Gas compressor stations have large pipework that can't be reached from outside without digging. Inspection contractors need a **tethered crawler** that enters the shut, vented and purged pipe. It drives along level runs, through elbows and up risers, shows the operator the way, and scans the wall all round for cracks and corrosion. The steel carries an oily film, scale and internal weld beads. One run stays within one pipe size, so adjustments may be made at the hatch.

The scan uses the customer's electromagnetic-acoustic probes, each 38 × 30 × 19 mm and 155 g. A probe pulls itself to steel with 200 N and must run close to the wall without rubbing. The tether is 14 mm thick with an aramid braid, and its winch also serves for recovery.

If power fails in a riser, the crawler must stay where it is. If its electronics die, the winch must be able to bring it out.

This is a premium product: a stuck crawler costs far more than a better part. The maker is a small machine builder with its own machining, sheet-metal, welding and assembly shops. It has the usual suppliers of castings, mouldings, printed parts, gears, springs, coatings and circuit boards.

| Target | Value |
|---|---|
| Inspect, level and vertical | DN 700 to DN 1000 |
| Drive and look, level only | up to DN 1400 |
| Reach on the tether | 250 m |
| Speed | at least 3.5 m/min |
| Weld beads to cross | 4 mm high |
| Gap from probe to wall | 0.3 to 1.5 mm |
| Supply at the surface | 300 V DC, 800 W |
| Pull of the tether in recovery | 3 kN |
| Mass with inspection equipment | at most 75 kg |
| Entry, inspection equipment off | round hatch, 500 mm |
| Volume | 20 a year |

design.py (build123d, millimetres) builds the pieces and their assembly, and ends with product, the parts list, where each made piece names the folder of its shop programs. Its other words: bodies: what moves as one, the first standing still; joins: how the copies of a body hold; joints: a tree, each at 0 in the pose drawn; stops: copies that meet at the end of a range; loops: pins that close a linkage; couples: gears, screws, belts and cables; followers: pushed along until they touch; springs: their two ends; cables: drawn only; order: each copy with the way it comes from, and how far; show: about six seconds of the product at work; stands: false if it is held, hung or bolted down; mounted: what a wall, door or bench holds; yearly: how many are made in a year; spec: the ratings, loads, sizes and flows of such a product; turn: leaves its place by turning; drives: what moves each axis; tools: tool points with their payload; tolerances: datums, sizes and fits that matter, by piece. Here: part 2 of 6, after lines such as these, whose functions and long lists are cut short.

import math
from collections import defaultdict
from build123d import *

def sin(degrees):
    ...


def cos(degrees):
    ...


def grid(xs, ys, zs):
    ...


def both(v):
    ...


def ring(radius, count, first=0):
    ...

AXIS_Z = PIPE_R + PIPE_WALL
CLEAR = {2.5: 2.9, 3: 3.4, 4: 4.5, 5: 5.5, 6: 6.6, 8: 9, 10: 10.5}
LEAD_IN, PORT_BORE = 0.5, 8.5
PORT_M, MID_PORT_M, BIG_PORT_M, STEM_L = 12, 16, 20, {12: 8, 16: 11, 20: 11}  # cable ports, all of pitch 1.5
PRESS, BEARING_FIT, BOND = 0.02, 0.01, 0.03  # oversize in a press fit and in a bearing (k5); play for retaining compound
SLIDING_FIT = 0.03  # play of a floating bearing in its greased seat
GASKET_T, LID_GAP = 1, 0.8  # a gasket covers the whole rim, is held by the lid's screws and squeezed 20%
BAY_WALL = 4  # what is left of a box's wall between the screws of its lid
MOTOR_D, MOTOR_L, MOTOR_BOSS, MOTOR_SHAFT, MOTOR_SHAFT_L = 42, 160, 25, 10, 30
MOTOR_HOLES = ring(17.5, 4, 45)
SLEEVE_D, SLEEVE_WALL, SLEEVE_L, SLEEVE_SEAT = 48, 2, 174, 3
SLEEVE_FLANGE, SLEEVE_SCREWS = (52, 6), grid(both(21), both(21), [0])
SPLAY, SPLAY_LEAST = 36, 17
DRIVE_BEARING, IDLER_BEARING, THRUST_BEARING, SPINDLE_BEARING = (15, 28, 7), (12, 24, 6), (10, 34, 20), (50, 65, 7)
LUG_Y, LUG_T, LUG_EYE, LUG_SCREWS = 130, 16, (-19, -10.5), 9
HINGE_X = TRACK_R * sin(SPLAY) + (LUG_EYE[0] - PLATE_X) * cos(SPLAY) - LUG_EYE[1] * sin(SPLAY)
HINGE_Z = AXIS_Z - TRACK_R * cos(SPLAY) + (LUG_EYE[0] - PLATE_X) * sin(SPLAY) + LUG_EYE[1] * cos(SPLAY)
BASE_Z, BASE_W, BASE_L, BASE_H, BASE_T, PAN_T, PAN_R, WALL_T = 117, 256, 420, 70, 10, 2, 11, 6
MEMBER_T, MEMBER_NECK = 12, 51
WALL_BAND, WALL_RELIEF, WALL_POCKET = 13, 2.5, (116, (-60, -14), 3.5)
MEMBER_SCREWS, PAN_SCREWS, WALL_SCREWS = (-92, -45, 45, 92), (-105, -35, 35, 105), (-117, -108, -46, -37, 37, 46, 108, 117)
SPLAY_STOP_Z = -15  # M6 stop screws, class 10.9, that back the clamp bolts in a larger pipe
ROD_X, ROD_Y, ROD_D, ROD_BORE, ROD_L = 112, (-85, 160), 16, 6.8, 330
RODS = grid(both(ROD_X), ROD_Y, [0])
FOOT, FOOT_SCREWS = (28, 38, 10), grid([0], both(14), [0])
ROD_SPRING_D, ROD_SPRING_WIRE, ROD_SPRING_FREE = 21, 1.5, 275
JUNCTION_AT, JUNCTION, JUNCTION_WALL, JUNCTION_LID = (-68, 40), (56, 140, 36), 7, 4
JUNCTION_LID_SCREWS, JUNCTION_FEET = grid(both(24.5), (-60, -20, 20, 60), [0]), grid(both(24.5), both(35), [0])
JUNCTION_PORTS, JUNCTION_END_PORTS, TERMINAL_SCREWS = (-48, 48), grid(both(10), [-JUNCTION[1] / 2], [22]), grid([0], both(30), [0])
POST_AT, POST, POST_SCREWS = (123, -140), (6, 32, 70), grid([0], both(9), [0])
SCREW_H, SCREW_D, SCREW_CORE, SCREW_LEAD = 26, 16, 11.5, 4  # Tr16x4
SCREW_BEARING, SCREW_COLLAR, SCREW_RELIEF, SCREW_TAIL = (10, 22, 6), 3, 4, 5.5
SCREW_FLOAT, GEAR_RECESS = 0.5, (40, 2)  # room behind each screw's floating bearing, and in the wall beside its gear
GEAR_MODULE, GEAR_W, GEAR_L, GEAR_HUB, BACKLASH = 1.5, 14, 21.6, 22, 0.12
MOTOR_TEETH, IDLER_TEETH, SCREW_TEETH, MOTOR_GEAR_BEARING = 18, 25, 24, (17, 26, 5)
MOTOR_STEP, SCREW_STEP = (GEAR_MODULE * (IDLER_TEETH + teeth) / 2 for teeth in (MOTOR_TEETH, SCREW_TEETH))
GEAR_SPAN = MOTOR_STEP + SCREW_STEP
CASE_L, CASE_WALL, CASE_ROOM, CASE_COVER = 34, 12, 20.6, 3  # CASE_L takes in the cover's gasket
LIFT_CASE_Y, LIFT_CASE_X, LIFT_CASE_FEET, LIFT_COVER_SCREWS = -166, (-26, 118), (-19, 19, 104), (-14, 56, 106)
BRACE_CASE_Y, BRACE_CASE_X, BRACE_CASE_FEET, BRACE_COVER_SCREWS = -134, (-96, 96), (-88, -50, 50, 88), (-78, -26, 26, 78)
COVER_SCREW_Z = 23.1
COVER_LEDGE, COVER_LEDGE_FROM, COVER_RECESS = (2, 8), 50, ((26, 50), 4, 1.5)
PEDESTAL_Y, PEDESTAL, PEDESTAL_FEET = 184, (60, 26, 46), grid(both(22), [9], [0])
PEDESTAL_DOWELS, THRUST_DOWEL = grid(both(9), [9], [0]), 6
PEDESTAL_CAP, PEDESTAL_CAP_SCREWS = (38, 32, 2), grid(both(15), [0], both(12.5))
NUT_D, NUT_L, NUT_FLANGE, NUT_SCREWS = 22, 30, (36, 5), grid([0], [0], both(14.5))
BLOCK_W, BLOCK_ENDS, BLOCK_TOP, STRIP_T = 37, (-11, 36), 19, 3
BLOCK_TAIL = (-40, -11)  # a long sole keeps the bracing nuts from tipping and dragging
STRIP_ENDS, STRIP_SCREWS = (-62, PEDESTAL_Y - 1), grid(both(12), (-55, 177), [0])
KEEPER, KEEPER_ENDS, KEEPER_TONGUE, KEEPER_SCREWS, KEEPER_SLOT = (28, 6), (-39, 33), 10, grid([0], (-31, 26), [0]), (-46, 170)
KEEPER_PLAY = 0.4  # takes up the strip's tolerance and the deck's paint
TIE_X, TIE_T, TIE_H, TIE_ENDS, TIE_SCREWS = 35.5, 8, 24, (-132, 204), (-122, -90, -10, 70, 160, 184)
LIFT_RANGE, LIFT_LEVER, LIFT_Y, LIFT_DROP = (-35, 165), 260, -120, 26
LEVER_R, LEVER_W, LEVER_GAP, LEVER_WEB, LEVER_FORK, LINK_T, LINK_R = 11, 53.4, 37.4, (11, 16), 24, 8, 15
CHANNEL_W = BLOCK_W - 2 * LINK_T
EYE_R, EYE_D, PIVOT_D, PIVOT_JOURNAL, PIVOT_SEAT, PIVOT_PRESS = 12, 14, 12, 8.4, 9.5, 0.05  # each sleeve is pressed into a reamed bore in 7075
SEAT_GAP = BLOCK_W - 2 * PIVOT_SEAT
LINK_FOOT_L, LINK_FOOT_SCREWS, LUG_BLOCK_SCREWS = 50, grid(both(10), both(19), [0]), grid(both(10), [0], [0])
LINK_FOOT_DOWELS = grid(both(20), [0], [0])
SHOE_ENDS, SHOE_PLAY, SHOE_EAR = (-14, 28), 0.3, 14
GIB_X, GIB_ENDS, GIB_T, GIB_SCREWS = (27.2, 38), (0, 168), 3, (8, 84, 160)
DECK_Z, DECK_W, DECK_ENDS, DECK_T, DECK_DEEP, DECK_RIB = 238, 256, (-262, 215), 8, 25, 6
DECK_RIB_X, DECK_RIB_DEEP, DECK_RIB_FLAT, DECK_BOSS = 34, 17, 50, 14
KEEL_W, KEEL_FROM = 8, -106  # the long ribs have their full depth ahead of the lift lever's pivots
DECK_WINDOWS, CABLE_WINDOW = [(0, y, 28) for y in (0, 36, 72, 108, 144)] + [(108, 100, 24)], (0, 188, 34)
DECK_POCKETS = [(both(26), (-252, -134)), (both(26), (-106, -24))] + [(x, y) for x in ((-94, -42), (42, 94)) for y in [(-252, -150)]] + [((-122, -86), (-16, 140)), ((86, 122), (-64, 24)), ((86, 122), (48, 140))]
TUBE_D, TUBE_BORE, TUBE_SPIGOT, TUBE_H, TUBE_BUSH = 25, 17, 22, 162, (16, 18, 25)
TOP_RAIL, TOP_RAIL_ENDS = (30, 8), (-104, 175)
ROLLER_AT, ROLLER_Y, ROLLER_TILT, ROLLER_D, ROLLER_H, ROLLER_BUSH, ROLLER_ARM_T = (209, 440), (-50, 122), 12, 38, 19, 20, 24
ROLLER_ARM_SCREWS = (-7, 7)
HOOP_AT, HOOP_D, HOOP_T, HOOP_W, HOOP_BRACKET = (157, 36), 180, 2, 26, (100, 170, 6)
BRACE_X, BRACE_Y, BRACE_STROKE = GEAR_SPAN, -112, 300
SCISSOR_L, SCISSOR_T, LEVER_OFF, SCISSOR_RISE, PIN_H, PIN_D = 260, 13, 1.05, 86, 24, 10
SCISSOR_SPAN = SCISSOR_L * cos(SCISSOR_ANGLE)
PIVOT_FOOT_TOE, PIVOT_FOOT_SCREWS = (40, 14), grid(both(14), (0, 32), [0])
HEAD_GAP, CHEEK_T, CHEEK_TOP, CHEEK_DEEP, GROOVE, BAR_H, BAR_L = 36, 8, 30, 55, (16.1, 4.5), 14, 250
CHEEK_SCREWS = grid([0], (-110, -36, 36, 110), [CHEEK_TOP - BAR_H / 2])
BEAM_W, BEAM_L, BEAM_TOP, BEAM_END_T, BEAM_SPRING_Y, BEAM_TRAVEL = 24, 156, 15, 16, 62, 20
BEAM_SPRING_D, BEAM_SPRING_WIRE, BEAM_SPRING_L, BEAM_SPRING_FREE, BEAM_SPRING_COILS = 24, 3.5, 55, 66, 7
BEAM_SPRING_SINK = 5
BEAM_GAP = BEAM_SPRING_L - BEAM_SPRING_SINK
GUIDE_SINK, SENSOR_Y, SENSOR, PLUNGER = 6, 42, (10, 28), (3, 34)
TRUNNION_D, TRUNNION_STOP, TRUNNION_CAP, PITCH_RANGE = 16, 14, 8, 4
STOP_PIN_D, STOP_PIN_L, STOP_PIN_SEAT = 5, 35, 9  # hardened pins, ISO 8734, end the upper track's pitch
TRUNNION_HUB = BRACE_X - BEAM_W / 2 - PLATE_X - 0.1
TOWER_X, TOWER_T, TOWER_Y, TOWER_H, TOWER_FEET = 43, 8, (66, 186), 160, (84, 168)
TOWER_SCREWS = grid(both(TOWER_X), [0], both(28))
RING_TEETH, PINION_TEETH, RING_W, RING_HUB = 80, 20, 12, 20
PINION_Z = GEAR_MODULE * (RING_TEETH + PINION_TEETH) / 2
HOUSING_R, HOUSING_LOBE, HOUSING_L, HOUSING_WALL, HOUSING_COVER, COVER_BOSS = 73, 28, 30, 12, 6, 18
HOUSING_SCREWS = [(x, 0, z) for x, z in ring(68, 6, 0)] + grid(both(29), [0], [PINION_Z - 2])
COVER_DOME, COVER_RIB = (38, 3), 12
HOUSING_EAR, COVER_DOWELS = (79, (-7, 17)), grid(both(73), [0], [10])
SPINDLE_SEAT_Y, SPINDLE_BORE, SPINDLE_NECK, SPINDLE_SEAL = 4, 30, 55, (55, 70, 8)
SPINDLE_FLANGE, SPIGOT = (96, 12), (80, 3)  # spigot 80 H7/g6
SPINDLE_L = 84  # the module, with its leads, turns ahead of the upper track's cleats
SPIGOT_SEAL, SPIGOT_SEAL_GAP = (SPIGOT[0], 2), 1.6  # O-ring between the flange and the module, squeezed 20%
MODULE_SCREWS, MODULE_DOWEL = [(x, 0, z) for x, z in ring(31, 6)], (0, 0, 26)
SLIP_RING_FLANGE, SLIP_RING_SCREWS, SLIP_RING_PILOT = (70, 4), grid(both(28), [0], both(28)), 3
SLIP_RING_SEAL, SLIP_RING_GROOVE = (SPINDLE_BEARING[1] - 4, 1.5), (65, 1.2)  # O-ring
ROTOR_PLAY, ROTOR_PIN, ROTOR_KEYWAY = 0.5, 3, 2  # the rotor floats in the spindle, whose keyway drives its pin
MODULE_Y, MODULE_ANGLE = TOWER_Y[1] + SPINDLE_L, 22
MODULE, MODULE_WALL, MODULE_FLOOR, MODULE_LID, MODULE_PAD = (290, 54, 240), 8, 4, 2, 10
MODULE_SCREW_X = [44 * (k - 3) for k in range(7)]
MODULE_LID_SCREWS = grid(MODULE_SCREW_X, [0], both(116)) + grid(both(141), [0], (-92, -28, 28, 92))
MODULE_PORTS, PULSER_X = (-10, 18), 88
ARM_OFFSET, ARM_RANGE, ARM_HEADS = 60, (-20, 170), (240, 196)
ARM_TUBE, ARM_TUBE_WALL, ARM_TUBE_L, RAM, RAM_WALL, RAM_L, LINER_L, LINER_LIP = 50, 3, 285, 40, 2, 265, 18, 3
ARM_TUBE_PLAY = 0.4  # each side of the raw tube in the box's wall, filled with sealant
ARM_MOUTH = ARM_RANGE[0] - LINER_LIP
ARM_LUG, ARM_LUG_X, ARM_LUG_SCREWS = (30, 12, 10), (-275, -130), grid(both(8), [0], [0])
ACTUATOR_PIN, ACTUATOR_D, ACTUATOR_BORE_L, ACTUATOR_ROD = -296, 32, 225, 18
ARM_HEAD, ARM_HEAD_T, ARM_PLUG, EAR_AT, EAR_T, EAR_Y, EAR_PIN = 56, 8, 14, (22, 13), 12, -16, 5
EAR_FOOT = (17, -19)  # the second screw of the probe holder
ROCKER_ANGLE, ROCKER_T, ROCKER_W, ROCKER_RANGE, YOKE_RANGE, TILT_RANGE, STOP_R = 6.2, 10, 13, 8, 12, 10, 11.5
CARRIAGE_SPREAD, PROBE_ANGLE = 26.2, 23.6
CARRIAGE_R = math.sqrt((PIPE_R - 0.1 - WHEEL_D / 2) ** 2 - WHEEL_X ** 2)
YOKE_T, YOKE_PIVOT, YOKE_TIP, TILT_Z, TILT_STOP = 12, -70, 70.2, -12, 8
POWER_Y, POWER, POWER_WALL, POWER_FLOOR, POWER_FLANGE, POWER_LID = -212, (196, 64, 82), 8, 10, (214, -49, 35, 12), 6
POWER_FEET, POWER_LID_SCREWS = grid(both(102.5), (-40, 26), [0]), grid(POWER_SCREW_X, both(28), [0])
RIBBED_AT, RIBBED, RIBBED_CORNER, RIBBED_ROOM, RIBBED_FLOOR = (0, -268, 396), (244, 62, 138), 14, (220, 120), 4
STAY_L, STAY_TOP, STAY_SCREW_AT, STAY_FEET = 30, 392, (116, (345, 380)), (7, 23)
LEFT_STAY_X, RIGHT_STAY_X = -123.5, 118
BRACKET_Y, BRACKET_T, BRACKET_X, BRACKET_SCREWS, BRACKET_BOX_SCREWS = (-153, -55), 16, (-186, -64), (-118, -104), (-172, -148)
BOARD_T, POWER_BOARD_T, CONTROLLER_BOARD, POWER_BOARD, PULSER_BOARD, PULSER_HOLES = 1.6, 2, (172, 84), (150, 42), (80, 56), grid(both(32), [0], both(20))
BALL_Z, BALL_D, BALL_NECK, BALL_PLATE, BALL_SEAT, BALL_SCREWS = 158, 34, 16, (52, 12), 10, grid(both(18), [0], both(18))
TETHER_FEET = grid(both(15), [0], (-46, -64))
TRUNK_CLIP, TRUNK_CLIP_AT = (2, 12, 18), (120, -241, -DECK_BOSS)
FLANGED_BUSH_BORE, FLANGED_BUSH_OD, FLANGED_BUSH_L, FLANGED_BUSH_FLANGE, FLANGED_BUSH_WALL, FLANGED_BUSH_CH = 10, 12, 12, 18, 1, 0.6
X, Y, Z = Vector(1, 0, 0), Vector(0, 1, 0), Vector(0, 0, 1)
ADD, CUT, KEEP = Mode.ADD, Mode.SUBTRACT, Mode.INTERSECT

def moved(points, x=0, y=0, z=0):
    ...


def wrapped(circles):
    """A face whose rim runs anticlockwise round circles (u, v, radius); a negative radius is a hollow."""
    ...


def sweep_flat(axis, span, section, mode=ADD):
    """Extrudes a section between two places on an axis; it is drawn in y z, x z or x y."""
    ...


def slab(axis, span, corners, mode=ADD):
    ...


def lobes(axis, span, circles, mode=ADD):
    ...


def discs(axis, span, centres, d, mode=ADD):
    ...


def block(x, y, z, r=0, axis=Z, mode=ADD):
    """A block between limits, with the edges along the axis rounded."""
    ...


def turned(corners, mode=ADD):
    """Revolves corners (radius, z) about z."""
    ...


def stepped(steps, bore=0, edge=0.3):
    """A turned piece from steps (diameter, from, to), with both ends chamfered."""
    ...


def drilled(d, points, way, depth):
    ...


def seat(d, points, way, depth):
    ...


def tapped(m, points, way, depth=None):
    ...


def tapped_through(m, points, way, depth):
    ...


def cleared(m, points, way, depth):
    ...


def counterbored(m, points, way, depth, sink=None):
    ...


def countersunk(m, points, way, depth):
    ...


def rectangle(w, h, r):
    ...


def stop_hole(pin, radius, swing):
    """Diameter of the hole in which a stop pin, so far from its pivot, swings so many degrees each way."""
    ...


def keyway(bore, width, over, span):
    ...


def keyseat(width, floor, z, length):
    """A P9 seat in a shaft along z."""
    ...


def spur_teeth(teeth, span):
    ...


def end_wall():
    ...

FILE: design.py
def make_rear_wall():
    with BuildPart() as wall:
        end_wall()
        for side in both(1):
            block(sorted((side * (BALL_PLATE[0] / 2 + 2), side * BASE_W)), (0, WALL_RELIEF), (-2 * BASE_H, -WALL_BAND), 8, Y, CUT)
        for x, _, z in TETHER_FEET:
            z += BALL_Z - BASE_Z
            if z > -BASE_T:
                lobes(Y, (0, WALL_T), [(x, z, CLEAR[6] / 2), (x, BASE_T, CLEAR[6] / 2)], CUT)
            else:
                tapped_through(6, [(x, WALL_T, z)], Y, WALL_T)
    return wall.part


def make_cross_member():
    """Its ears carry the tracks; their two flats are the stops of the splay."""
    z, reach = HINGE_Z - BASE_Z, -LUG_EYE[0]
    flat = lambda angle, up: (HINGE_X + reach * cos(angle) - up * sin(angle), z + reach * sin(angle) + up * cos(angle))
    half = [(BASE_W / 2 + 1, -MEMBER_NECK), (HINGE_X - 4, z - 13, 4), (HINGE_X + 14, z - 13, 4), flat(SPLAY_LEAST, -12), flat(SPLAY_LEAST, -3), flat(SPLAY, 3), flat(SPLAY, 12), (BASE_W / 2, z + 21), (BASE_W / 2, -BASE_T)]
    with BuildPart() as member:
        slab(Y, both(MEMBER_T / 2), half + [(-p[0], *p[1:]) for p in half[::-1]])
        for x in (-70, 0, 70):
            block((x - 26, x + 26), both(MEMBER_T), (-MEMBER_NECK + 8, -BASE_T - 15), 8, Y, CUT)
        cleared(10, grid(both(HINGE_X), [MEMBER_T / 2], [z]), Y, MEMBER_T)
        tapped(5, grid(MEMBER_SCREWS, [0], [-BASE_T]), Z, 11.5)
        for side in both(1):
            tapped(6, [(side * BASE_W / 2, 0, SPLAY_STOP_Z)], X * side, 22)
    return member.part


def make_guide_rod():
    with BuildPart() as rod:
        turned([(ROD_BORE / 2, 0), (ROD_D / 2, 0), (ROD_D / 2, ROD_L - 1), (ROD_D / 2 - 1, ROD_L), (ROD_BORE / 2, ROD_L)])
        tapped_through(8, [(0, 0, 0)], -Z, 18)
    return rod.part


def make_rod_foot():
    with BuildPart() as foot:
        block(both(FOOT[0] / 2), both(FOOT[1] / 2), (0, FOOT[2]), 4)
        seat(ROD_D + 0.05, [(0, 0, FOOT[2])], Z, FOOT[2])
        counterbored(3, moved(FOOT_SCREWS, z=FOOT[2]), Z, FOOT[2])
    return foot.part


def spring_tube(d, wire, length):
    with BuildPart() as spring:
        turned([(d / 2 - wire, 0), (d / 2, 0), (d / 2, length), (d / 2 - wire, length)])
    return spring.part


ROD_SPRING_L = DECK_Z - DECK_BOSS - BASE_Z - FOOT[2]


def make_rod_spring():
    return spring_tube(ROD_SPRING_D, ROD_SPRING_WIRE, ROD_SPRING_L)


def make_junction_box():
    w, l, h = JUNCTION
    with BuildPart() as box:
        block(both(w / 2), both(l / 2), (0, h), 5)
        block(both(w / 2 - JUNCTION_WALL), both(l / 2 - JUNCTION_WALL), (5, h), 7, mode=CUT)
        tapped(3, moved(JUNCTION_LID_SCREWS, z=h), Z)
        tapped(3, JUNCTION_FEET, -Z)
        tapped_through(3, moved(TERMINAL_SCREWS, z=5), Z, 5)
        tapped_through(PORT_M, grid([0], JUNCTION_PORTS, [5]), Z, 5)
        tapped_through(PORT_M, JUNCTION_END_PORTS, -Y, JUNCTION_WALL + 1)
    return box.part


def make_junction_lid():
    with BuildPart() as lid:
        block(both(JUNCTION[0] / 2 + 2), both(JUNCTION[1] / 2 + 2), (0, JUNCTION_LID), 6)
        countersunk(3, moved(JUNCTION_LID_SCREWS, z=JUNCTION_LID), Z, JUNCTION_LID)
    return lid.part


def make_cable_post():
    t, l, h = POST
    with BuildPart() as post:
        slab(Y, both(l / 2), [(t / 2, 0), (t / 2, h, 2), (-t / 2, h, 2), (-t / 2, 5, 3.2), (-15, 5), (-15, 0)])
        cleared(4, moved(POST_SCREWS, -10, 0, 5), Z, 5)
        drilled(5, grid([t / 2], both(9), (h - 30, h - 10)), X, t)
    return post.part


# ---------------------------------------------------------------- screw drives
def gear_room(axes):
    return Pos((min(axes) + max(axes)) / 2, 0) * rectangle(max(axes) - min(axes) + 2 * CASE_ROOM, 2 * CASE_ROOM, 6)


def gear_case(ends, screws, motor, idlers, feet, cover_screws):
    """Origin on the front face, at the height of the shafts."""
    rim = LID_GAP - CASE_L
    block(ends, (rim, 0), both(SCREW_H), 2, Y)
    sweep_flat(Y, (rim, -CASE_WALL), gear_room([*screws, motor]), CUT)
    drilled(19, grid(screws, [0], [0]), Y, CASE_WALL)
    seat(SCREW_BEARING[1] + SLIDING_FIT, grid(screws, [0], [0]), Y, SCREW_BEARING[2] + SCREW_FLOAT)
    drilled(GEAR_RECESS[0], grid(screws, [-CASE_WALL], [0]), -Y, GEAR_RECESS[1])
    drilled(PIN_D, grid(idlers, [0], [0]), Y, CASE_WALL)
    drilled(MOTOR_BOSS, [(motor, 0, 0)], Y, CASE_WALL)
    seat(SLEEVE_D + 0.1, [(motor, 0, 0)], Y, SLEEVE_SEAT)
    tapped(3, [(motor + u, 0, v) for u, v, _ in SLEEVE_SCREWS], Y)
    counterbored(4, [(motor + u, -CASE_WALL, v) for u, v in MOTOR_HOLES], -Y, CASE_WALL)
    tapped(3, grid(cover_screws, [rim], both(COVER_SCREW_Z)), -Y)
    tapped(5, grid(feet, [-CASE_WALL / 2], [-SCREW_H]), -Z)


def gear_cover(ends, screws):
    block(ends, (-CASE_COVER, 0), both(SCREW_H), 2, Y)
    cleared(3, grid(screws, [0], both(COVER_SCREW_Z)), Y, CASE_COVER)


def gear_gasket(ends, axes, screws):
    rim = Pos(sum(ends) / 2, 0) * rectangle(ends[1] - ends[0], 2 * SCREW_H, 2)
    return gasket(rim, gear_room(axes), 3, grid(screws, both(COVER_SCREW_Z), [0]))


def make_lift_gear_gasket():
    return gear_gasket(LIFT_CASE_X, (0, GEAR_SPAN), LIFT_COVER_SCREWS)


def make_brace_gear_gasket():
    return gear_gasket(BRACE_CASE_X, both(BRACE_X), BRACE_COVER_SCREWS)


def make_lift_gear_case():
    with BuildPart() as case:
        gear_case(LIFT_CASE_X, [0], GEAR_SPAN, [SCREW_STEP], LIFT_CASE_FEET, LIFT_COVER_SCREWS)
    return case.part


def make_brace_gear_case():
    with BuildPart() as case:
        gear_case(BRACE_CASE_X, both(BRACE_X), 0, both(MOTOR_STEP), BRACE_CASE_FEET, BRACE_COVER_SCREWS)
    return case.part


def make_lift_gear_cover():
    """Its boss fits the case and carries the far end of the motor's gear, which is pushed from one side only."""
    _, outside, width = MOTOR_GEAR_BEARING
    with BuildPart() as cover:
        gear_cover(LIFT_CASE_X, LIFT_COVER_SCREWS)
        proud = (-CASE_COVER - COVER_LEDGE[0], -CASE_COVER)
        block((COVER_LEDGE_FROM, LIFT_CASE_X[1]), proud, (-SCREW_H, COVER_LEDGE[1] - SCREW_H), 2, Y)
        for x in LIFT_COVER_SCREWS[1:]:
            block((x - 3.5, x + 3.5), proud, (-SCREW_H - 5, 3.5 - COVER_SCREW_Z), 3.4, Y, CUT)
        across, top, depth = COVER_RECESS
        block(across, (-CASE_COVER, depth - CASE_COVER), (-2 * SCREW_H, top), 3.4, Y, CUT)
        discs(Y, (0, width + 1), [(GEAR_SPAN, 0)], 2 * CASE_ROOM - 0.2)
        drilled(outside - 3, [(GEAR_SPAN, width + 1, 0)], Y, width + 1)
        seat(outside + BOND, [(GEAR_SPAN, width + 1, 0)], Y, width + 0.5)
    return cover.part


def make_brace_gear_cover():
    with BuildPart() as cover:
        gear_cover(BRACE_CASE_X, BRACE_COVER_SCREWS)
    return cover.part


def spur_gear(teeth, bore, length, keyed=True, hub=GEAR_HUB):
    with BuildPart() as gear:
        spur_teeth(teeth, (0, GEAR_W))
        discs(Z, (GEAR_W, length), [(0, 0)], hub)
        drilled(bore, [(0, 0, length)], Z, length)
        seat(bore, [(0, 0, 0)], -Z, 1)
        if keyed:
            keyway(bore, 3, 1.4, (0, length))
    return gear.part


def make_drive_gear():
    return spur_gear(SCREW_TEETH, MOTOR_SHAFT, GEAR_L)


def make_motor_gear():
    return spur_gear(MOTOR_TEETH, MOTOR_SHAFT, GEAR_L, hub=MOTOR_GEAR_BEARING[0] + BEARING_FIT)


def make_idler_gear():
    return spur_gear(IDLER_TEETH, PIN_D + 2, GEAR_L, keyed=False)


def make_motor_sleeve():
    return spring_tube(SLEEVE_D, SLEEVE_WALL, SLEEVE_L)


def make_sleeve_flange():
    w, t = SLEEVE_FLANGE
    with BuildPart() as flange:
        block(both(w / 2), both(w / 2), (0, t), 5)
        seat(SLEEVE_D + 0.1, [(0, 0, t)], Z, t)
        cleared(3, SLEEVE_SCREWS, -Z, t)
    return flange.part


def make_sleeve_cap():
    with BuildPart() as cap:
        stepped([(SLEEVE_D - 2 * SLEEVE_WALL - 0.1, -5, 0), (SLEEVE_D, 0, 4)], edge=LEAD_IN)
        tapped_through(MID_PORT_M, [(0, 0, 4)], Z, 9)
    return cap.part


def make_pedestal():
    w, l, h = PEDESTAL
    with BuildPart() as pedestal:
        slab(Y, (0, l), [(-w / 2, 0), (w / 2, 0), (w / 2, h, 3), (-w / 2, h, 3)])
        drilled(26, [(0, 0, SCREW_H)], -Y, l)  # room for a socket spanner on the bearing's nut
        seat(THRUST_BEARING[1] + BOND, [(0, 0, SCREW_H)], -Y, THRUST_BEARING[2])
        tapped(3, moved(PEDESTAL_CAP_SCREWS, 0, l, SCREW_H), Y)
        tapped(8, PEDESTAL_FEET, -Z, 14)
        drilled(THRUST_DOWEL, PEDESTAL_DOWELS, -Z, 7)
    return pedestal.part


def pedestal_cap():
    w, h, t = PEDESTAL_CAP
    block(both(w / 2), (0, t), both(h / 2), 3, Y)
    cleared(3, PEDESTAL_CAP_SCREWS, -Y, t)


def make_pedestal_cap():
    with BuildPart() as cap:
        pedestal_cap()
    return cap.part


def make_open_pedestal_cap():
    """A hexagon key reaches the screw through it, and winds the bracing down by hand."""
    with BuildPart() as cap:
        pedestal_cap()
        drilled(12, [(0, 0, 0)], -Y, PEDESTAL_CAP[2])
    return cap.part


def nut_block(front):
    """Origin on the screw's axis, at the pin's y; the block has its full height between front and its end."""
    x, low = BLOCK_W / 2, STRIP_T + 0.05 - SCREW_H
    slab(Y, (front, BLOCK_ENDS[1]), [(-x, low), (x, low), (x, BLOCK_TOP - 8), (x - 8, BLOCK_TOP), (8 - x, BLOCK_TOP), (-x, BLOCK_TOP - 8)])
    block(both(x), (BLOCK_ENDS[0], front), (low, PIN_H - LEVER_R - 0.5))


def nut_seat():
    drilled(SCREW_D + 1, [(0, BLOCK_ENDS[1], 0)], Y, BLOCK_ENDS[1] - BLOCK_TAIL[0])
    seat(NUT_D + 0.05, [(0, BLOCK_ENDS[1], 0)], Y, NUT_L + 0.5)
    tapped(3, moved(NUT_SCREWS, y=BLOCK_ENDS[1]), Y)


def pivot_seats(y, z, depth=BLOCK_W / 2):
    for side in both(1):
        seat(PIVOT_D, [(side * BLOCK_W / 2, y, z)], X * side, depth)


def make_lift_nut_block():
    with BuildPart() as carrier:
        nut_block(BLOCK_ENDS[0] + 4)
        nut_seat()
        pivot_seats(0, 0)
    return carrier.part


def pin_ear(span):
    slab(X, span, [(-LEVER_R, 10), (LEVER_R, 10), (LEVER_R, PIN_H + LEVER_R, LEVER_R), (-LEVER_R, PIN_H + LEVER_R, LEVER_R)])
    drilled(PIN_D, [(span[1], 0, PIN_H)], X, span[1] - span[0])


def make_brace_nut_block():
    sole = STRIP_T + 0.05 - SCREW_H
    with BuildPart() as carrier:
        nut_block(LEVER_R + 9)
        slab(X, both(BLOCK_W / 2), [(BLOCK_TAIL[0], sole), (0, sole), (0, 0), (BLOCK_ENDS[0], 0), (BLOCK_ENDS[0], BLOCK_TAIL[1], 4.2), BLOCK_TAIL])
        pin_ear((-SCISSOR_T - 1, -0.05))
        nut_seat()
        tapped(5, moved(KEEPER_SCREWS, z=sole), -Z, 9)
    return carrier.part


KEEPER_NECK = STRIP_T + DECK_T + KEEPER_PLAY


def make_keeper():
    """Slides under the deck and holds the nut block down, so that the scissor can't bend its screw."""
    w, t = KEEPER
    with BuildPart() as keeper:
        block(both(w / 2), KEEPER_ENDS, (-KEEPER_NECK - t, -KEEPER_NECK), 3)
        block(both(KEEPER_TONGUE / 2), KEEPER_ENDS, (-KEEPER_NECK, 0), 3)
        countersunk(5, moved(KEEPER_SCREWS, z=-KEEPER_NECK - t), -Z, KEEPER_NECK + t)
    return keeper.part


def keeper_slot(x, span, play):
    half = KEEPER_TONGUE / 2 + play
    block((x - half, x + half), KEEPER_SLOT, span, 4, mode=CUT)


def make_pivot_foot():
    with BuildPart() as foot:
        toe, sole = PIVOT_FOOT_TOE[0], PIVOT_FOOT_TOE[1] - SCREW_H
        slab(X, both(20), [(-LEVER_R, -SCREW_H), (toe, -SCREW_H), (toe, sole), (LEVER_R, sole, 6.5), (LEVER_R, 11), (-LEVER_R, 11)])
        pin_ear((0.05, SCISSOR_T + 1))
        drilled(SCREW_D + 1, [(0, -LEVER_R, 0)], -Y, 3 * LEVER_R)
        tapped(5, moved(PIVOT_FOOT_SCREWS, z=-SCREW_H), -Z)
    return foot.part


def make_slide_strip():
    with BuildPart() as strip:
        block(both(BLOCK_W / 2), STRIP_ENDS, (0, STRIP_T), 3)
        keeper_slot(0, (0, STRIP_T), 0.5)
        countersunk(3, moved(STRIP_SCREWS, z=STRIP_T), Z, STRIP_T)
    return strip.part


def make_tie_rail():
    """Stiffens the base plate against the thrust of the lift's screw."""
    rear, front = TIE_ENDS
    with BuildPart() as rail:
        slab(X, both(TIE_T / 2), [(rear, 0), (front, 0), (front, TIE_H, 2), (rear + 42, TIE_H, 8), (rear + 24, 13, 8), (rear, 13, 2)])
        tapped(4, grid([0], TIE_SCREWS, [0]), -Z)
    return rail.part


# ---------------------------------------------------------------- deck lift
def make_lift_lever():
    """A channel that closes over the screw, with a fork at each end; y runs from the nut's pin to the deck's."""
    top = LEVER_WEB[1]
    with BuildPart() as lever:
        lobes(X, both(BLOCK_W / 2), [(0, 0, EYE_R), (LIFT_LEVER / 2, -3, EYE_R), (LIFT_LEVER, 0, EYE_R), (LIFT_LEVER - 40, top - 10, 10), (45, top - 10, 10)])
        for eye, way in ((0, 1), (LIFT_LEVER, -1)):
            lobes(X, both(LEVER_W / 2), [(eye, 0, EYE_R), (eye + way * (LEVER_FORK + 10), 0, 10)])
            block(both(LEVER_GAP / 2), sorted((eye - way * 30, eye + way * LEVER_FORK)), both(30), 4, mode=CUT)
            block(both(CHANNEL_W / 2), sorted((eye, eye + way * 45)), both(30), 6, mode=CUT)
            block(both(CHANNEL_W / 2), sorted((eye, LIFT_LEVER / 2 - way * 2 * EYE_R)), (-30, LEVER_WEB[0]), 6, mode=CUT)
        block(both(SEAT_GAP / 2), (0, LIFT_LEVER), (-30, LEVER_WEB[0]), mode=CUT)
        drilled(EYE_D, grid([LEVER_W / 2], (0, LIFT_LEVER), [0]), X, LEVER_W)
        pivot_seats(LIFT_LEVER / 2, 0)
    return lever.part


def make_lift_link():
    mid = LIFT_LEVER / 2
    with BuildPart() as link:
        lobes(X, both(LINK_T / 2), [(0, 0, EYE_R), (mid, 0, LINK_R), (LIFT_LEVER, 0, LEVER_R), (mid, 0, LINK_R)])
        drilled(EYE_D, grid([LINK_T / 2], (0, mid), [0]), X, LINK_T)
        drilled(PIN_D + 2, [(LINK_T / 2, LIFT_LEVER, 0)], X, LINK_T)
    return link.part


def make_lift_shoe():
    """Slides under the deck between its long ribs."""
    top, under, wide = LIFT_DROP - DECK_T, LIFT_DROP - DECK_DEEP + SHOE_PLAY, DECK_RIB_X - KEEL_W / 2 - SHOE_PLAY
    with BuildPart() as shoe:
        slab(X, both(BLOCK_W / 2), [(SHOE_ENDS[0], top), (SHOE_ENDS[0], -10, 8), (SHOE_EAR, -10, 4), (SHOE_EAR, under, 6.5), (SHOE_ENDS[1], under), (SHOE_ENDS[1], top)])
        block(both(wide), (SHOE_EAR, SHOE_ENDS[1]), (under, top))
        drilled(PIN_D - PRESS, [(BLOCK_W / 2, 0, 0)], X, BLOCK_W)
    return shoe.part


def make_shoe_gib():
    with BuildPart() as gib:
        block(GIB_X, GIB_ENDS, (-GIB_T, 0), 2)
        cleared(3, grid([DECK_RIB_X], GIB_SCREWS, [0]), Z, GIB_T)
    return gib.part


def make_pivot_sleeve():
    """Its seat carries the load."""
    with BuildPart() as sleeve:
        stepped([(PIVOT_D + PIVOT_PRESS, -PIVOT_SEAT, -LEAD_IN), (PIVOT_D - 0.03, 0, PIVOT_JOURNAL)])
        tapped_through(8, [(0, 0, PIVOT_JOURNAL)], Z, PIVOT_SEAT + PIVOT_JOURNAL)
    return sleeve.part


def make_link_foot():
    y = LINK_FOOT_L / 2
    with BuildPart() as foot:
        block(both(LEVER_W / 2), both(y), (0, 12))
        lobes(X, both(BLOCK_W / 2), [(-EYE_R, 12, 0), (EYE_R, 12, 0), (0, SCREW_H, EYE_R)])
        block(both(SEAT_GAP / 2), both(y), (12, 50), mode=CUT)
        pivot_seats(0, SCREW_H)
        counterbored(5, moved(LINK_FOOT_SCREWS, z=12), Z, 12)
        drilled(THRUST_DOWEL, LINK_FOOT_DOWELS, -Z, 7)
    return foot.part


def make_deck_lug():
    top = LIFT_DROP - DECK_T
    with BuildPart() as lug:
        slab(X, both(BLOCK_W / 2), [(-LEVER_R, top), (-LEVER_R, -LEVER_R, LEVER_R), (LEVER_R, -LEVER_R, LEVER_R), (LEVER_R, top)])
        pivot_seats(0, 0)
        tapped(5, moved(LUG_BLOCK_SCREWS, z=top), Z, 9.5)
    return lug.part


STAY_Y = RIBBED_AT[1] + RIBBED[1]
STAY_DECK_SCREWS = grid((LEFT_STAY_X, RIGHT_STAY_X), [STAY_Y + y for y in STAY_FEET], [0])
DECK_SCREWS = (grid(BRACE_CASE_FEET, [BRACE_CASE_Y - CASE_WALL / 2], [0]), [p for x in both(BRACE_X) for p in moved(PIVOT_FOOT_SCREWS, x, BRACE_Y)],
               grid(both(TOWER_X), TOWER_FEET, [0]))
HOOP_BRACKET_SCREWS = grid((HOOP_BRACKET[0] + 6, HOOP_BRACKET[0] + 20), [HOOP_AT[1]], [0])
FRONT_FOOT_SCREWS = grid([-112], (186, 200), [0])

def make_deck():
    x, (rear, front) = DECK_W / 2, DECK_ENDS
    with BuildPart() as deck:
        block(both(x), DECK_ENDS, (-DECK_T, 0))
        for span in ((rear, rear + DECK_RIB), (front - DECK_RIB, front)):
            slab(Y, span, [(-x, 0), (-x, -DECK_T), (-DECK_RIB_FLAT, -DECK_DEEP), (DECK_RIB_FLAT, -DECK_DEEP), (x, -DECK_T), (x, 0)])
        for side in both(DECK_RIB_X):
            across = (side - KEEL_W / 2, side + KEEL_W / 2)
            block(across, DECK_ENDS, (-DECK_RIB_DEEP, 0))
            block(across, (KEEL_FROM, front), (-DECK_DEEP, 0))
        fillet([e for e in deck.edges().filter_by(Axis.Z) if abs(abs(e.center().X) - DECK_RIB_X) < KEEL_W and min(abs(e.center().Y - y) for y in (rear + DECK_RIB, front - DECK_RIB)) < 1], 4)
        for across, along in DECK_POCKETS:
            block(across, along, (-DECK_T, -3), 8, mode=CUT)
        discs(Z, (-DECK_BOSS, 0), [p[:2] for p in RODS], 30)
        discs(Z, (-DECK_BOSS, 0), [TRUNK_CLIP_AT[:2]], TRUNK_CLIP[1])
        seat(TUBE_SPIGOT, RODS, Z, DECK_BOSS)
        for u, v, d in DECK_WINDOWS + [CABLE_WINDOW]:
            drilled(d, [(u, v, 0)], Z, DECK_T)
        cleared(5, [p for group in DECK_SCREWS for p in group], Z, DECK_T)
        cleared(4, STAY_DECK_SCREWS + FRONT_FOOT_SCREWS, Z, DECK_T)
        countersunk(5, moved(LUG_BLOCK_SCREWS, y=LIFT_Y), Z, DECK_T)
        for side in both(BRACE_X):
            keeper_slot(side, (-DECK_T, 0), KEEPER_PLAY)
            tapped_through(3, moved(STRIP_SCREWS, side), Z, DECK_T)
            cleared(8, moved(PEDESTAL_FEET, side, PEDESTAL_Y), Z, DECK_T)
            drilled(THRUST_DOWEL, moved(PEDESTAL_DOWELS, side, PEDESTAL_Y), Z, DECK_T)
        tapped_through(4, moved(POWER_FEET, y=POWER_Y) + HOOP_BRACKET_SCREWS, Z, DECK_T)
        tapped_through(5, grid(BRACKET_SCREWS, BRACKET_Y, [0]), Z, DECK_T)
        tapped_through(5, [TRUNK_CLIP_AT], -Z, DECK_BOSS)
        tapped(3, grid(both(DECK_RIB_X), GIB_SCREWS, [-DECK_DEEP]), -Z)
    return deck.part


def make_guide_tube():
    spigot = TUBE_SPIGOT + 0.04
    with BuildPart() as tube:
        stepped([(spigot, -DECK_BOSS, 0), (TUBE_D, 0, TUBE_H), (spigot, TUBE_H, TUBE_H + TOP_RAIL[1])], TUBE_BORE)
        drilled(TUBE_BUSH[1], [(0, 0, -DECK_BOSS)], -Z, 2 * TUBE_BUSH[2])
    return tube.part


def make_top_rail():
    with BuildPart() as rail:
        block(both(TOP_RAIL[0] / 2), TOP_RAIL_ENDS, (0, TOP_RAIL[1]), 8)
        drilled(TUBE_SPIGOT, grid([0], ROD_Y, [0]), -Z, TOP_RAIL[1])
        drilled(14, grid([0], (-8, 22, 52, 82), [0]), -Z, TOP_RAIL[1])
        cleared(5, grid(ROLLER_ARM_SCREWS, ROLLER_Y, [0]), -Z, TOP_RAIL[1])
    return rail.part


def on_roller_arm(x, z):
    """From the place on the robot's right side to the tilted arm, whose origin is the roller's middle."""
    u, v = x - ROLLER_AT[0], z - ROLLER_AT[1]
    return u * cos(ROLLER_TILT) + v * sin(ROLLER_TILT), v * cos(ROLLER_TILT) - u * sin(ROLLER_TILT)


RAIL_TOP_Z = DECK_Z + TUBE_H + TOP_RAIL[1]


def make_roller_arm():
    y, gap, top = ROLLER_ARM_T / 2, ROLLER_BUSH / 2 + 0.1, 18
    heel, toe, eye = on_roller_arm(ROD_X - 13, RAIL_TOP_Z), on_roller_arm(ROD_X + 16, RAIL_TOP_Z), on_roller_arm(162, 412)
    with BuildPart() as arm:
        slab(Y, both(y), [heel, toe, (eye[0] - 11, -10, 4), (eye[0] - 11, eye[1] - 11, 10), (eye[0] + 11, eye[1] - 11, 10), (eye[0] + 11, -12, 3), (-20, -top, 6), (y, -top), (y, top), (-36, top, 20), (-58, 11, 20), (*on_roller_arm(ROD_X - 13, RAIL_TOP_Z + 16), 4)])
        block((-ROLLER_D / 2 - 2, 30), both(y), both(gap), 3, Y, CUT)
        slab(Z, both(50), [(-150, -y), (y, -y, y), (y, y, y), (-150, y)], KEEP)
        drilled(10.5, [(eye[0], y, eye[1])], Y, ROLLER_ARM_T)
        drilled(8, [(0, 0, top)], Z, 2 * top)
        tapped(5, [(p[0], 0, p[1]) for p in (on_roller_arm(ROD_X + x, RAIL_TOP_Z) for x in ROLLER_ARM_SCREWS)], Vector(-sin(ROLLER_TILT), 0, -cos(ROLLER_TILT)))
    return arm.part


def make_guide_roller():
    r, h = ROLLER_D / 2, ROLLER_H / 2
    with BuildPart() as roller:
        turned([(5.3, -h), (r, -h, 6), (r, h, 6), (5.3, h), (5, h - 0.3), (5, 0.3 - h)])
    return roller.part


HOOP_SCREWS = grid((HOOP_AT[0] - 7, HOOP_AT[0] + 7), [HOOP_AT[1]], [0])


def make_cable_hoop():
    with BuildPart() as hoop:
        turned([(HOOP_D / 2 - HOOP_T, -HOOP_W / 2), (HOOP_D / 2, -HOOP_W / 2), (HOOP_D / 2, HOOP_W / 2), (HOOP_D / 2 - HOOP_T, HOOP_W / 2)])
        cleared(4, [(HOOP_D / 2, 0, x - HOOP_AT[0]) for x, _, _ in HOOP_SCREWS], X, 5)
    return hoop.part


def make_hoop_bracket():
    start, end, t = HOOP_BRACKET
    with BuildPart() as bracket:
        block((0, end - start), both(10), (0, t), 4)
        cleared(4, moved(HOOP_BRACKET_SCREWS, -start, -HOOP_AT[1]), -Z, t)
        tapped_through(4, moved(HOOP_SCREWS, -start, -HOOP_AT[1]), -Z, t)
    return bracket.part


# ---------------------------------------------------------------- bracing lift
def make_scissor_lever():
    mid = SCISSOR_L / 2
    with BuildPart() as lever:
        lobes(X, (LEVER_OFF, LEVER_OFF + SCISSOR_T), [(0, 0, LEVER_R), (mid, 0, 15), (SCISSOR_L, 0, LEVER_R), (mid, 0, 15)])
        for start, end in ((24, mid - 26), (SCISSOR_L - 24, mid + 26)):
            lobes(X, (LEVER_OFF + 3, LEVER_OFF + SCISSOR_T), [(start, 0, 7), (end, 0, 9.5)], CUT)
        seat(FLANGED_BUSH_OD, grid([LEVER_OFF], (0, mid, SCISSOR_L), [0]), -X, SCISSOR_T)
    return lever.part


def clip_pin(grip):
    with BuildPart() as pin:  # groove for DIN 6799 8
        stepped([(PIN_D - 0.03, -grip - 2.8, -grip - 1.05), (8, -grip - 1.05, -grip), (PIN_D - 0.03, -grip, 0), (16, 0, 2.5)], edge=LEAD_IN)
    return pin.part


SCISSOR_GRIP, HEAD_GRIP = 2 * (SCISSOR_T + LEVER_OFF) + 0.2, HEAD_GAP + 2 * CHEEK_T + 0.2


def make_scissor_pin():
    return clip_pin(SCISSOR_GRIP)


def make_head_pin():
    return clip_pin(HEAD_GRIP)


def make_roller_pin():
    end, collar = HEAD_GAP / 2 + GROOVE[1] - 0.2, HEAD_GAP / 2 - 0.05
    with BuildPart() as pin:
        stepped([(PIN_D - 0.03, -end, 0.05), (14, 0.05, collar), (PIN_D - 0.03, collar, end)], edge=LEAD_IN)
    return pin.part


def pin_sleeve(length, d=14):
    with BuildPart() as sleeve:
        stepped([(d, 0, length)], PIN_D + 0.05)
    return sleeve.part


def make_long_spacer():
    return pin_sleeve(HEAD_GAP / 2 - 0.1)


def make_short_spacer():
    return pin_sleeve(HEAD_GAP / 2 - SCISSOR_T - LEVER_OFF - 0.1)


def make_groove_roller():
    return pin_sleeve(GROOVE[1] - 0.2, GROOVE[0] - 0.1)


def make_head_cheek():
    y = SCISSOR_SPAN / 2
    half = [(42, -CHEEK_DEEP, 6), (y + 19, -8, 8), (y + 19, CHEEK_TOP - 12, 6), (y + 7, CHEEK_TOP, 4)]
    with BuildPart() as cheek:
        slab(X, (0, CHEEK_T), half + [(-p[0], *p[1:]) for p in half[::-1]])
        lobes(X, (0, GROOVE[1]), [(v, 0, GROOVE[0] / 2) for v in both(y + 2)], CUT)
        for side in both(1):
            lobes(X, (0, CHEEK_T), [(side * (y - 24), -17.5, 4.5), (side * 46, -42.5, 4.5)], CUT)
        block((0, CHEEK_T), both(32), (8 - CHEEK_DEEP, -15), 8, X, CUT)
        drilled(PIN_D, grid([CHEEK_T], both(y), [0]), X, CHEEK_T)
        countersunk(4, moved(CHEEK_SCREWS, CHEEK_T), X, CHEEK_T)
    return cheek.part


def make_head_bar():
    with BuildPart() as bar:
        block(both(HEAD_GAP / 2), both(BAR_L / 2), (CHEEK_TOP - BAR_H, CHEEK_TOP))
        for ends in ((-118, -77), both(34), (77, 118)):
            block(both(6.5), ends, (CHEEK_TOP - BAR_H, CHEEK_TOP - 4), 6.5, mode=CUT)
        tapped_through(8, grid([0], (*both(BEAM_SPRING_Y), SENSOR_Y), [CHEEK_TOP]), Z, BAR_H)
        seat(BEAM_SPRING_D + 1, grid([0], both(BEAM_SPRING_Y), [CHEEK_TOP]), Z, BEAM_SPRING_SINK)
        for side in both(1):
            tapped(4, moved(CHEEK_SCREWS, side * HEAD_GAP / 2), X * side, 9.5)
    return bar.part


def make_track_beam():
    """Its belly meets the head's bar when the springs have given all their travel."""
    y, under = BEAM_L / 2, BEAM_TOP - BEAM_END_T
    belly = under - BEAM_GAP + BEAM_TRAVEL
    half = [(10, belly, 4), (34, under, 8), (y, under), (y, BEAM_TOP, 2)]
    with BuildPart() as beam:
        slab(X, both(BEAM_W / 2), half + [(-p[0], *p[1:]) for p in half[::-1]])
        seat(TRUNNION_D + 2, [(BEAM_W / 2, 0, 0)], X, BEAM_W)
        drilled(stop_hole(STOP_PIN_D, TRUNNION_STOP, PITCH_RANGE), grid([BEAM_W / 2], both(TRUNNION_STOP), [0]), X, BEAM_W)
        drilled(PIN_D + 2, grid([0], both(BEAM_SPRING_Y), [BEAM_TOP]), Z, BEAM_END_T)
        drilled(17, grid([0], both(BEAM_SPRING_Y), [BEAM_TOP]), Z, GUIDE_SINK)
    return beam.part


def make_beam_spring():
    return spring_tube(BEAM_SPRING_D, BEAM_SPRING_WIRE, BEAM_SPRING_L)


TRUNNION_L = TRUNNION_HUB + BEAM_W + 0.2


def make_trunnion():
    with BuildPart() as trunnion:
        stepped([(36, 0, TRUNNION_HUB), (TRUNNION_D - 0.03, TRUNNION_HUB, TRUNNION_L)], CLEAR[8])
        drilled(STOP_PIN_D, [(TRUNNION_STOP, 0, 0)], -Z, TRUNNION_HUB)
    return trunnion.part


def make_trunnion_cap():
    with BuildPart() as cap:
        stepped([(26, 0, TRUNNION_CAP)], edge=0.8)
        countersunk(8, [(0, 0, TRUNNION_CAP)], Z, TRUNNION_CAP)
    return cap.part


# ---------------------------------------------------------------- module rotation
def make_tower_cheek():
    rear, toe, front = TOWER_Y[0] - TOWER_Y[1], PEDESTAL_Y - TOWER_Y[1] - 0.5, 0
    with BuildPart() as cheek:
        slab(X, both(TOWER_T / 2), [(rear, 0), (toe, 0), (toe, PEDESTAL[2] + 2, 6), (front, PEDESTAL[2] + 8), (front, TOWER_H), (rear + 30, TOWER_H, 10), (rear, TOWER_H - 50, 20)])
        discs(X, both(TOWER_T), [(y, z) for y in (-86, -40) for z in (42, 88)] + [(-52, 130)], 34, CUT)
        tapped(5, [(0, y - TOWER_Y[1], 0) for y in TOWER_FEET], -Z)
        tapped(5, [(0, 0, AXIS_Z - DECK_Z + z) for x, _, z in TOWER_SCREWS if x > 0], Y)
    return cheek.part


def pear(span):
    reach, heights = HOUSING_EAR
    with BuildSketch(mode=Mode.PRIVATE) as rim:
        add(wrapped([(0, 0, HOUSING_R), (14, PINION_Z + 4, HOUSING_LOBE - 5), (-14, PINION_Z + 4, HOUSING_LOBE - 5)]))
        with Locations((0, sum(heights) / 2)):
            RectangleRounded(2 * reach, heights[1] - heights[0], 2.5)
        fillet([v for v in rim.vertices() if min(abs(v.Y - z) for z in heights) < 0.01 and abs(v.X) < HOUSING_R], 3.2)
    sweep_flat(Y, span, rim.face())


def make_rotary_housing():
    room = (HOUSING_WALL, HOUSING_L)
    with BuildPart() as housing:
        pear((0, HOUSING_L))
        discs(Y, room, [(0, 0)], GEAR_MODULE * (RING_TEETH + 2) + 3, CUT)
        block(both(21), room, (40, PINION_Z + 21), 8, Y, CUT)
        drilled(SLIP_RING_SEAL[0], [(0, 0, 0)], -Y, HOUSING_WALL)
        drilled(SLIP_RING_GROOVE[0], [(0, 0, 0)], -Y, SLIP_RING_GROOVE[1])
        seat(SPINDLE_BEARING[1] + BOND, [(0, HOUSING_WALL, 0)], Y, HOUSING_WALL - SPINDLE_SEAT_Y)
        drilled(MOTOR_BOSS, [(0, 0, PINION_Z)], -Y, HOUSING_WALL)
        seat(SLEEVE_D + 0.1, [(0, 0, PINION_Z)], -Y, SLEEVE_SEAT)
        counterbored(4, [(u, HOUSING_WALL, PINION_Z + v) for u, v in MOTOR_HOLES], Y, HOUSING_WALL)
        counterbored(5, moved(TOWER_SCREWS, y=HOUSING_WALL), Y, HOUSING_WALL)
        tapped(4, moved(HOUSING_SCREWS, y=HOUSING_L), Y)
        seat(4, moved(COVER_DOWELS, y=HOUSING_L), Y, 12)
        tapped(3, SLIP_RING_SCREWS + [(u, 0, PINION_Z + v) for u, v, _ in SLEEVE_SCREWS], -Y)
    return housing.part


FRONT_SEAT_Y = SPINDLE_SEAT_Y + SPINDLE_BEARING[2] + RING_HUB


def make_rotary_cover():
    """Two dowels line its bearings up with the housing's; the one under the dome carries the far end of the pinion."""
    _, outside, width = MOTOR_GEAR_BEARING
    with BuildPart() as cover:
        pear((0, HOUSING_COVER))
        discs(Y, (0, COVER_BOSS), [(0, 0)], 88)
        proud = (HOUSING_COVER, HOUSING_COVER + COVER_DOME[1])
        discs(Y, proud, [(0, PINION_Z)], COVER_DOME[0])
        block(both(COVER_RIB / 2), proud, (0, PINION_Z))
        fillet([e for e in cover.edges().filter_by(Axis.Y) if abs(abs(e.center().X) - COVER_RIB / 2) < 0.01 and e.center().Y > HOUSING_COVER], 3.2)
        drilled(SPINDLE_BEARING[1] - 4, [(0, 0, 0)], -Y, COVER_BOSS)
        seat(SPINDLE_BEARING[1] + BOND, [(0, 0, 0)], -Y, FRONT_SEAT_Y + SPINDLE_BEARING[2] - HOUSING_L)
        seat(SPINDLE_SEAL[1], [(0, COVER_BOSS, 0)], Y, SPINDLE_SEAL[2])
        drilled(outside - 3, [(0, 0, PINION_Z)], -Y, width + 1.5)
        seat(outside + BOND, [(0, 0, PINION_Z)], -Y, width + 0.5)
        seat(4, COVER_DOWELS, -Y, HOUSING_COVER)
        cleared(4, HOUSING_SCREWS, -Y, HOUSING_COVER)
    return cover.part


SPINDLE_KEY_Z = SPINDLE_SEAT_Y + SPINDLE_BEARING[2] + RING_HUB / 2


def make_spindle():
    d, shoulder, flange = SPINDLE_BEARING[0], FRONT_SEAT_Y + SPINDLE_BEARING[2], SPINDLE_L - SPINDLE_FLANGE[1]
    face, top = SPINDLE_L - SPIGOT_SEAL_GAP, SPINDLE_L + SPIGOT[1]
    with BuildPart() as spindle:  # groove for DIN 471 50
        stepped([(d + BEARING_FIT, -2, SPINDLE_SEAT_Y - 2.1), (47, SPINDLE_SEAT_Y - 2.1, SPINDLE_SEAT_Y), (d + BEARING_FIT, SPINDLE_SEAT_Y, shoulder), (SPINDLE_NECK, shoulder, flange), (SPINDLE_FLANGE[0], flange, face), (SPIGOT[0] - 0.04, face, top)], SPINDLE_BORE, LEAD_IN)
        keyseat(5, d / 2 - 3, SPINDLE_KEY_Z, 16)
        keyway(SPINDLE_BORE, ROTOR_PIN, ROTOR_KEYWAY, (-2, top))
        tapped(6, [(-z, -x, top) for x, _, z in MODULE_SCREWS], Z, 10.6)
        drilled(5, [(MODULE_DOWEL[2], 0, top)], Z, 8)
    return spindle.part


def make_ring_gear():
    rim = (RING_HUB - RING_W) / 2
    with BuildPart() as gear:
        spur_teeth(RING_TEETH, (rim, rim + RING_W))
        stepped([(58, 0, RING_HUB)])
        drilled(SPINDLE_BEARING[0], [(0, 0, 0)], -Z, RING_HUB)
        drilled(19, [(u, v, rim) for u, v in ring(42.5, 10, 18)], -Z, RING_W)
        keyway(SPINDLE_BEARING[0], 5, 2.3, (0, RING_HUB))
    return gear.part


def make_rotary_pinion():
    return spur_gear(PINION_TEETH, MOTOR_SHAFT, GEAR_L, hub=MOTOR_GEAR_BEARING[0] + BEARING_FIT)


# ---------------------------------------------------------------- inspection module
ARMS = ((-1, ARM_HEADS[0]), (1, ARM_HEADS[1]))
ARM_LUG_Z = (ARM_TUBE + ARM_LUG[2]) / 2
MODULE_ARM_SCREWS = [(side * (head + x + u), 0, side * (ARM_OFFSET + ARM_LUG_Z)) for side, head in ARMS for x in ARM_LUG_X for u, _, _ in ARM_LUG_SCREWS]
ARM_Y = MODULE_FLOOR + ARM_TUBE / 2


def bays(screws, land):
    """The stretches of a wall between its screws, less a land at each; there the wall is milled thinner from inside."""
    return [(a + land, b - land) for a, b in zip(screws, screws[1:])]


def make_module_box():
    w, depth, h = MODULE
    x, z = w / 2, h / 2
    with BuildPart() as box:
        block(both(x), (0, depth), both(z), 14, Y)
        block(both(x - MODULE_WALL), (MODULE_FLOOR, depth), both(z - MODULE_WALL), 10, Y, CUT)
        for span in bays(MODULE_SCREW_X, 4):
            block(span, (MODULE_FLOOR, depth), both(z - BAY_WALL), 6.5, Y, CUT)
        block(both(42), (0, MODULE_PAD), both(33), 12, Y)
        for side in both(1):
            block(sorted((side * (x - 12), side * x)), (MODULE_FLOOR, depth), [side * ARM_OFFSET + v for v in both(ARM_TUBE / 2 + ARM_TUBE_PLAY)], mode=CUT)
            discs(Y, (0, MODULE_PAD), [(side * PULSER_X + u, v) for u, _, v in PULSER_HOLES], 8)
            tapped(3, moved(PULSER_HOLES, side * PULSER_X, MODULE_PAD), Y)
            tapped_through(MID_PORT_M, [(side * x, ARM_Y, -side * v) for v in MODULE_PORTS], X * side, MODULE_WALL)
        seat(SPIGOT[0], [(0, 0, 0)], -Y, SPIGOT[1])
        drilled(SPINDLE_BORE, [(0, 0, 0)], -Y, MODULE_PAD)
        drilled(5, [MODULE_DOWEL], -Y, MODULE_PAD)
        cleared(6, MODULE_SCREWS, -Y, MODULE_PAD)
        countersunk(4, MODULE_ARM_SCREWS, -Y, MODULE_FLOOR)
        tapped(3, moved(MODULE_LID_SCREWS, y=depth), Y)
    return box.part


def make_module_lid():
    with BuildPart() as lid:
        block(both(MODULE[0] / 2), (0, MODULE_LID), both(MODULE[2] / 2), 14, Y)
        cleared(3, MODULE_LID_SCREWS, -Y, MODULE_LID)
    return lid.part


def square_tube(size, wall, span):
    block(span, both(size / 2), both(size / 2))
    block(span, both(size / 2 - wall), both(size / 2 - wall), mode=CUT)


def make_arm_tube():
    """The arm's pieces have their origin on its axis, at the back of the ram's head."""
    with BuildPart() as tube:
        square_tube(ARM_TUBE, ARM_TUBE_WALL, (ARM_MOUTH - ARM_TUBE_L, ARM_MOUTH))
        drilled(6, [(ACTUATOR_PIN, ARM_TUBE / 2, 0)], Y, ARM_TUBE)
    return tube.part


def make_arm_lug():
    """Bonded to the tube, whose wall is too thin for a thread."""
    l, h, t = ARM_LUG
    with BuildPart() as lug:
        block(both(l / 2), (0, h), both(t / 2))
        tapped(4, ARM_LUG_SCREWS, -Y, 9.2)
    return lug.part


def make_arm_ram():
    with BuildPart() as ram:
        square_tube(RAM, RAM_WALL, (-RAM_L, 0))
        drilled(4, [(-ARM_PLUG / 2, RAM / 2, 11)], Y, RAM)
    return ram.part


def make_arm_liner():
    room = ARM_TUBE / 2 - ARM_TUBE_WALL - 0.1
    with BuildPart() as liner:
        block((-LINER_L, 0), both(room), both(room))
        block((0, LINER_LIP), both(ARM_TUBE / 2), both(ARM_TUBE / 2))
        block((-LINER_L, LINER_LIP), both(RAM / 2 + 0.25), both(RAM / 2 + 0.25), mode=CUT)
    return liner.part


def make_ram_shoe():
    room = ARM_TUBE / 2 - ARM_TUBE_WALL - 0.25
    with BuildPart() as shoe:  # it meets the liner at the end of the stroke
        block((0, RAM_L + ARM_MOUTH - LINER_L - ARM_RANGE[1]), both(room), both(room))
        block((0, RAM_L), both(RAM / 2 + 0.1), both(RAM / 2 + 0.1), mode=CUT)
    return shoe.part


EAR_STOP = (EAR_AT[0] + 2, EAR_AT[1] - math.sqrt(STOP_R ** 2 - 4))


def make_ram_head():
    plug, x = RAM / 2 - RAM_WALL - 0.1, ARM_HEAD / 2
    with BuildPart() as head:
        block((0, ARM_HEAD_T), both(x), both(x))
        block((-ARM_PLUG, 0), both(plug), both(plug), 2, X)
        lobes(Y, (-x, EAR_Y), [(ARM_HEAD_T, -27, 0), (*EAR_FOOT, 7.5), (*EAR_AT, 12), (ARM_HEAD_T, 27, 0)])
        tapped_through(6, [(x, EAR_Y, z) for x, z in (EAR_AT, EAR_FOOT)], Y, EAR_T)
        drilled(EAR_PIN, [(EAR_STOP[0], EAR_Y, EAR_STOP[1])], Y, EAR_T)
        drilled(4, [(-ARM_PLUG / 2, RAM / 2, 11)], Y, RAM)
        counterbored(5, [(ARM_HEAD_T, 0, 0)], X, ARM_HEAD_T + ARM_PLUG)
    return head.part


def turned_by(point, angle):
    return point[0] * cos(angle) - point[1] * sin(angle), point[0] * sin(angle) + point[1] * cos(angle)


ROCKER_TURN = MODULE_ANGLE - ROCKER_ANGLE
ROCKER_PIVOT = turned_by((ARM_HEADS[0] + EAR_AT[0], ARM_OFFSET + EAR_AT[1]), -ROCKER_TURN)
YOKE_AT = [turned_by((CARRIAGE_R + YOKE_PIVOT, 0), a) for a in both(CARRIAGE_SPREAD)]
YOKE_STOPS = [turned_by((CARRIAGE_R + YOKE_PIVOT + 3, -side * math.sqrt(STOP_R ** 2 - 9)), side * CARRIAGE_SPREAD) for side in both(1)]


def make_rocker():
    """Origin at its pivot; x points to the wall."""
    w, (px, pz) = ROCKER_W / 2, ROCKER_PIVOT
    knee, hip = (292, 35), (250, 83)
    half = [(knee[0] + w, knee[1] + 2.5, 20), (hip[0] + 3, hip[1] + 6.5, 6), (249, 104, 6), (248, 136, 5), (227, 136, 5), (220, 82, 4), (hip[0] - 9, hip[1] + 0.5, 3), (knee[0] - w, knee[1] - 2.5, 10), (knee[0] - w, 20, 3)]
    eye = [(px - 11, 7, 9), (px - 11, -20, 9)]
    dots = [(knee[0], z) for z in (-28, -14, 0, 14, 28)] + [(knee[0] + (hip[0] - knee[0]) * f, side * (knee[1] + (hip[1] - knee[1]) * f)) for side in both(1) for f in (0.16, 0.37, 0.58, 0.79)]
    stop = turned_by((EAR_STOP[0] - EAR_AT[0], EAR_STOP[1] - EAR_AT[1]), -ROCKER_TURN)
    with BuildPart() as rocker:
        slab(Y, (0, ROCKER_T), [(x - px, z - pz, r) for x, z, r in half + eye + [(x, -z, r) for x, z, r in half[::-1]]])
        drilled(6.5, [(x - px, 0, z - pz) for x, z in dots], -Y, ROCKER_T)
        drilled(8.05, [(0, 0, 0)] + [(x - px, 0, z - pz) for x, z in YOKE_AT], -Y, ROCKER_T)
        drilled(stop_hole(EAR_PIN, STOP_R, ROCKER_RANGE), [(stop[0], 0, stop[1])], -Y, ROCKER_T)
        drilled(stop_hole(3, STOP_R, YOKE_RANGE), [(x - px, 0, z - pz) for x, z in YOKE_STOPS], -Y, ROCKER_T)
    return rocker.part


YOKE_STOP_HOLES = grid(both(math.sqrt(STOP_R ** 2 - 9)), [YOKE_T / 2], [YOKE_PIVOT + 3])
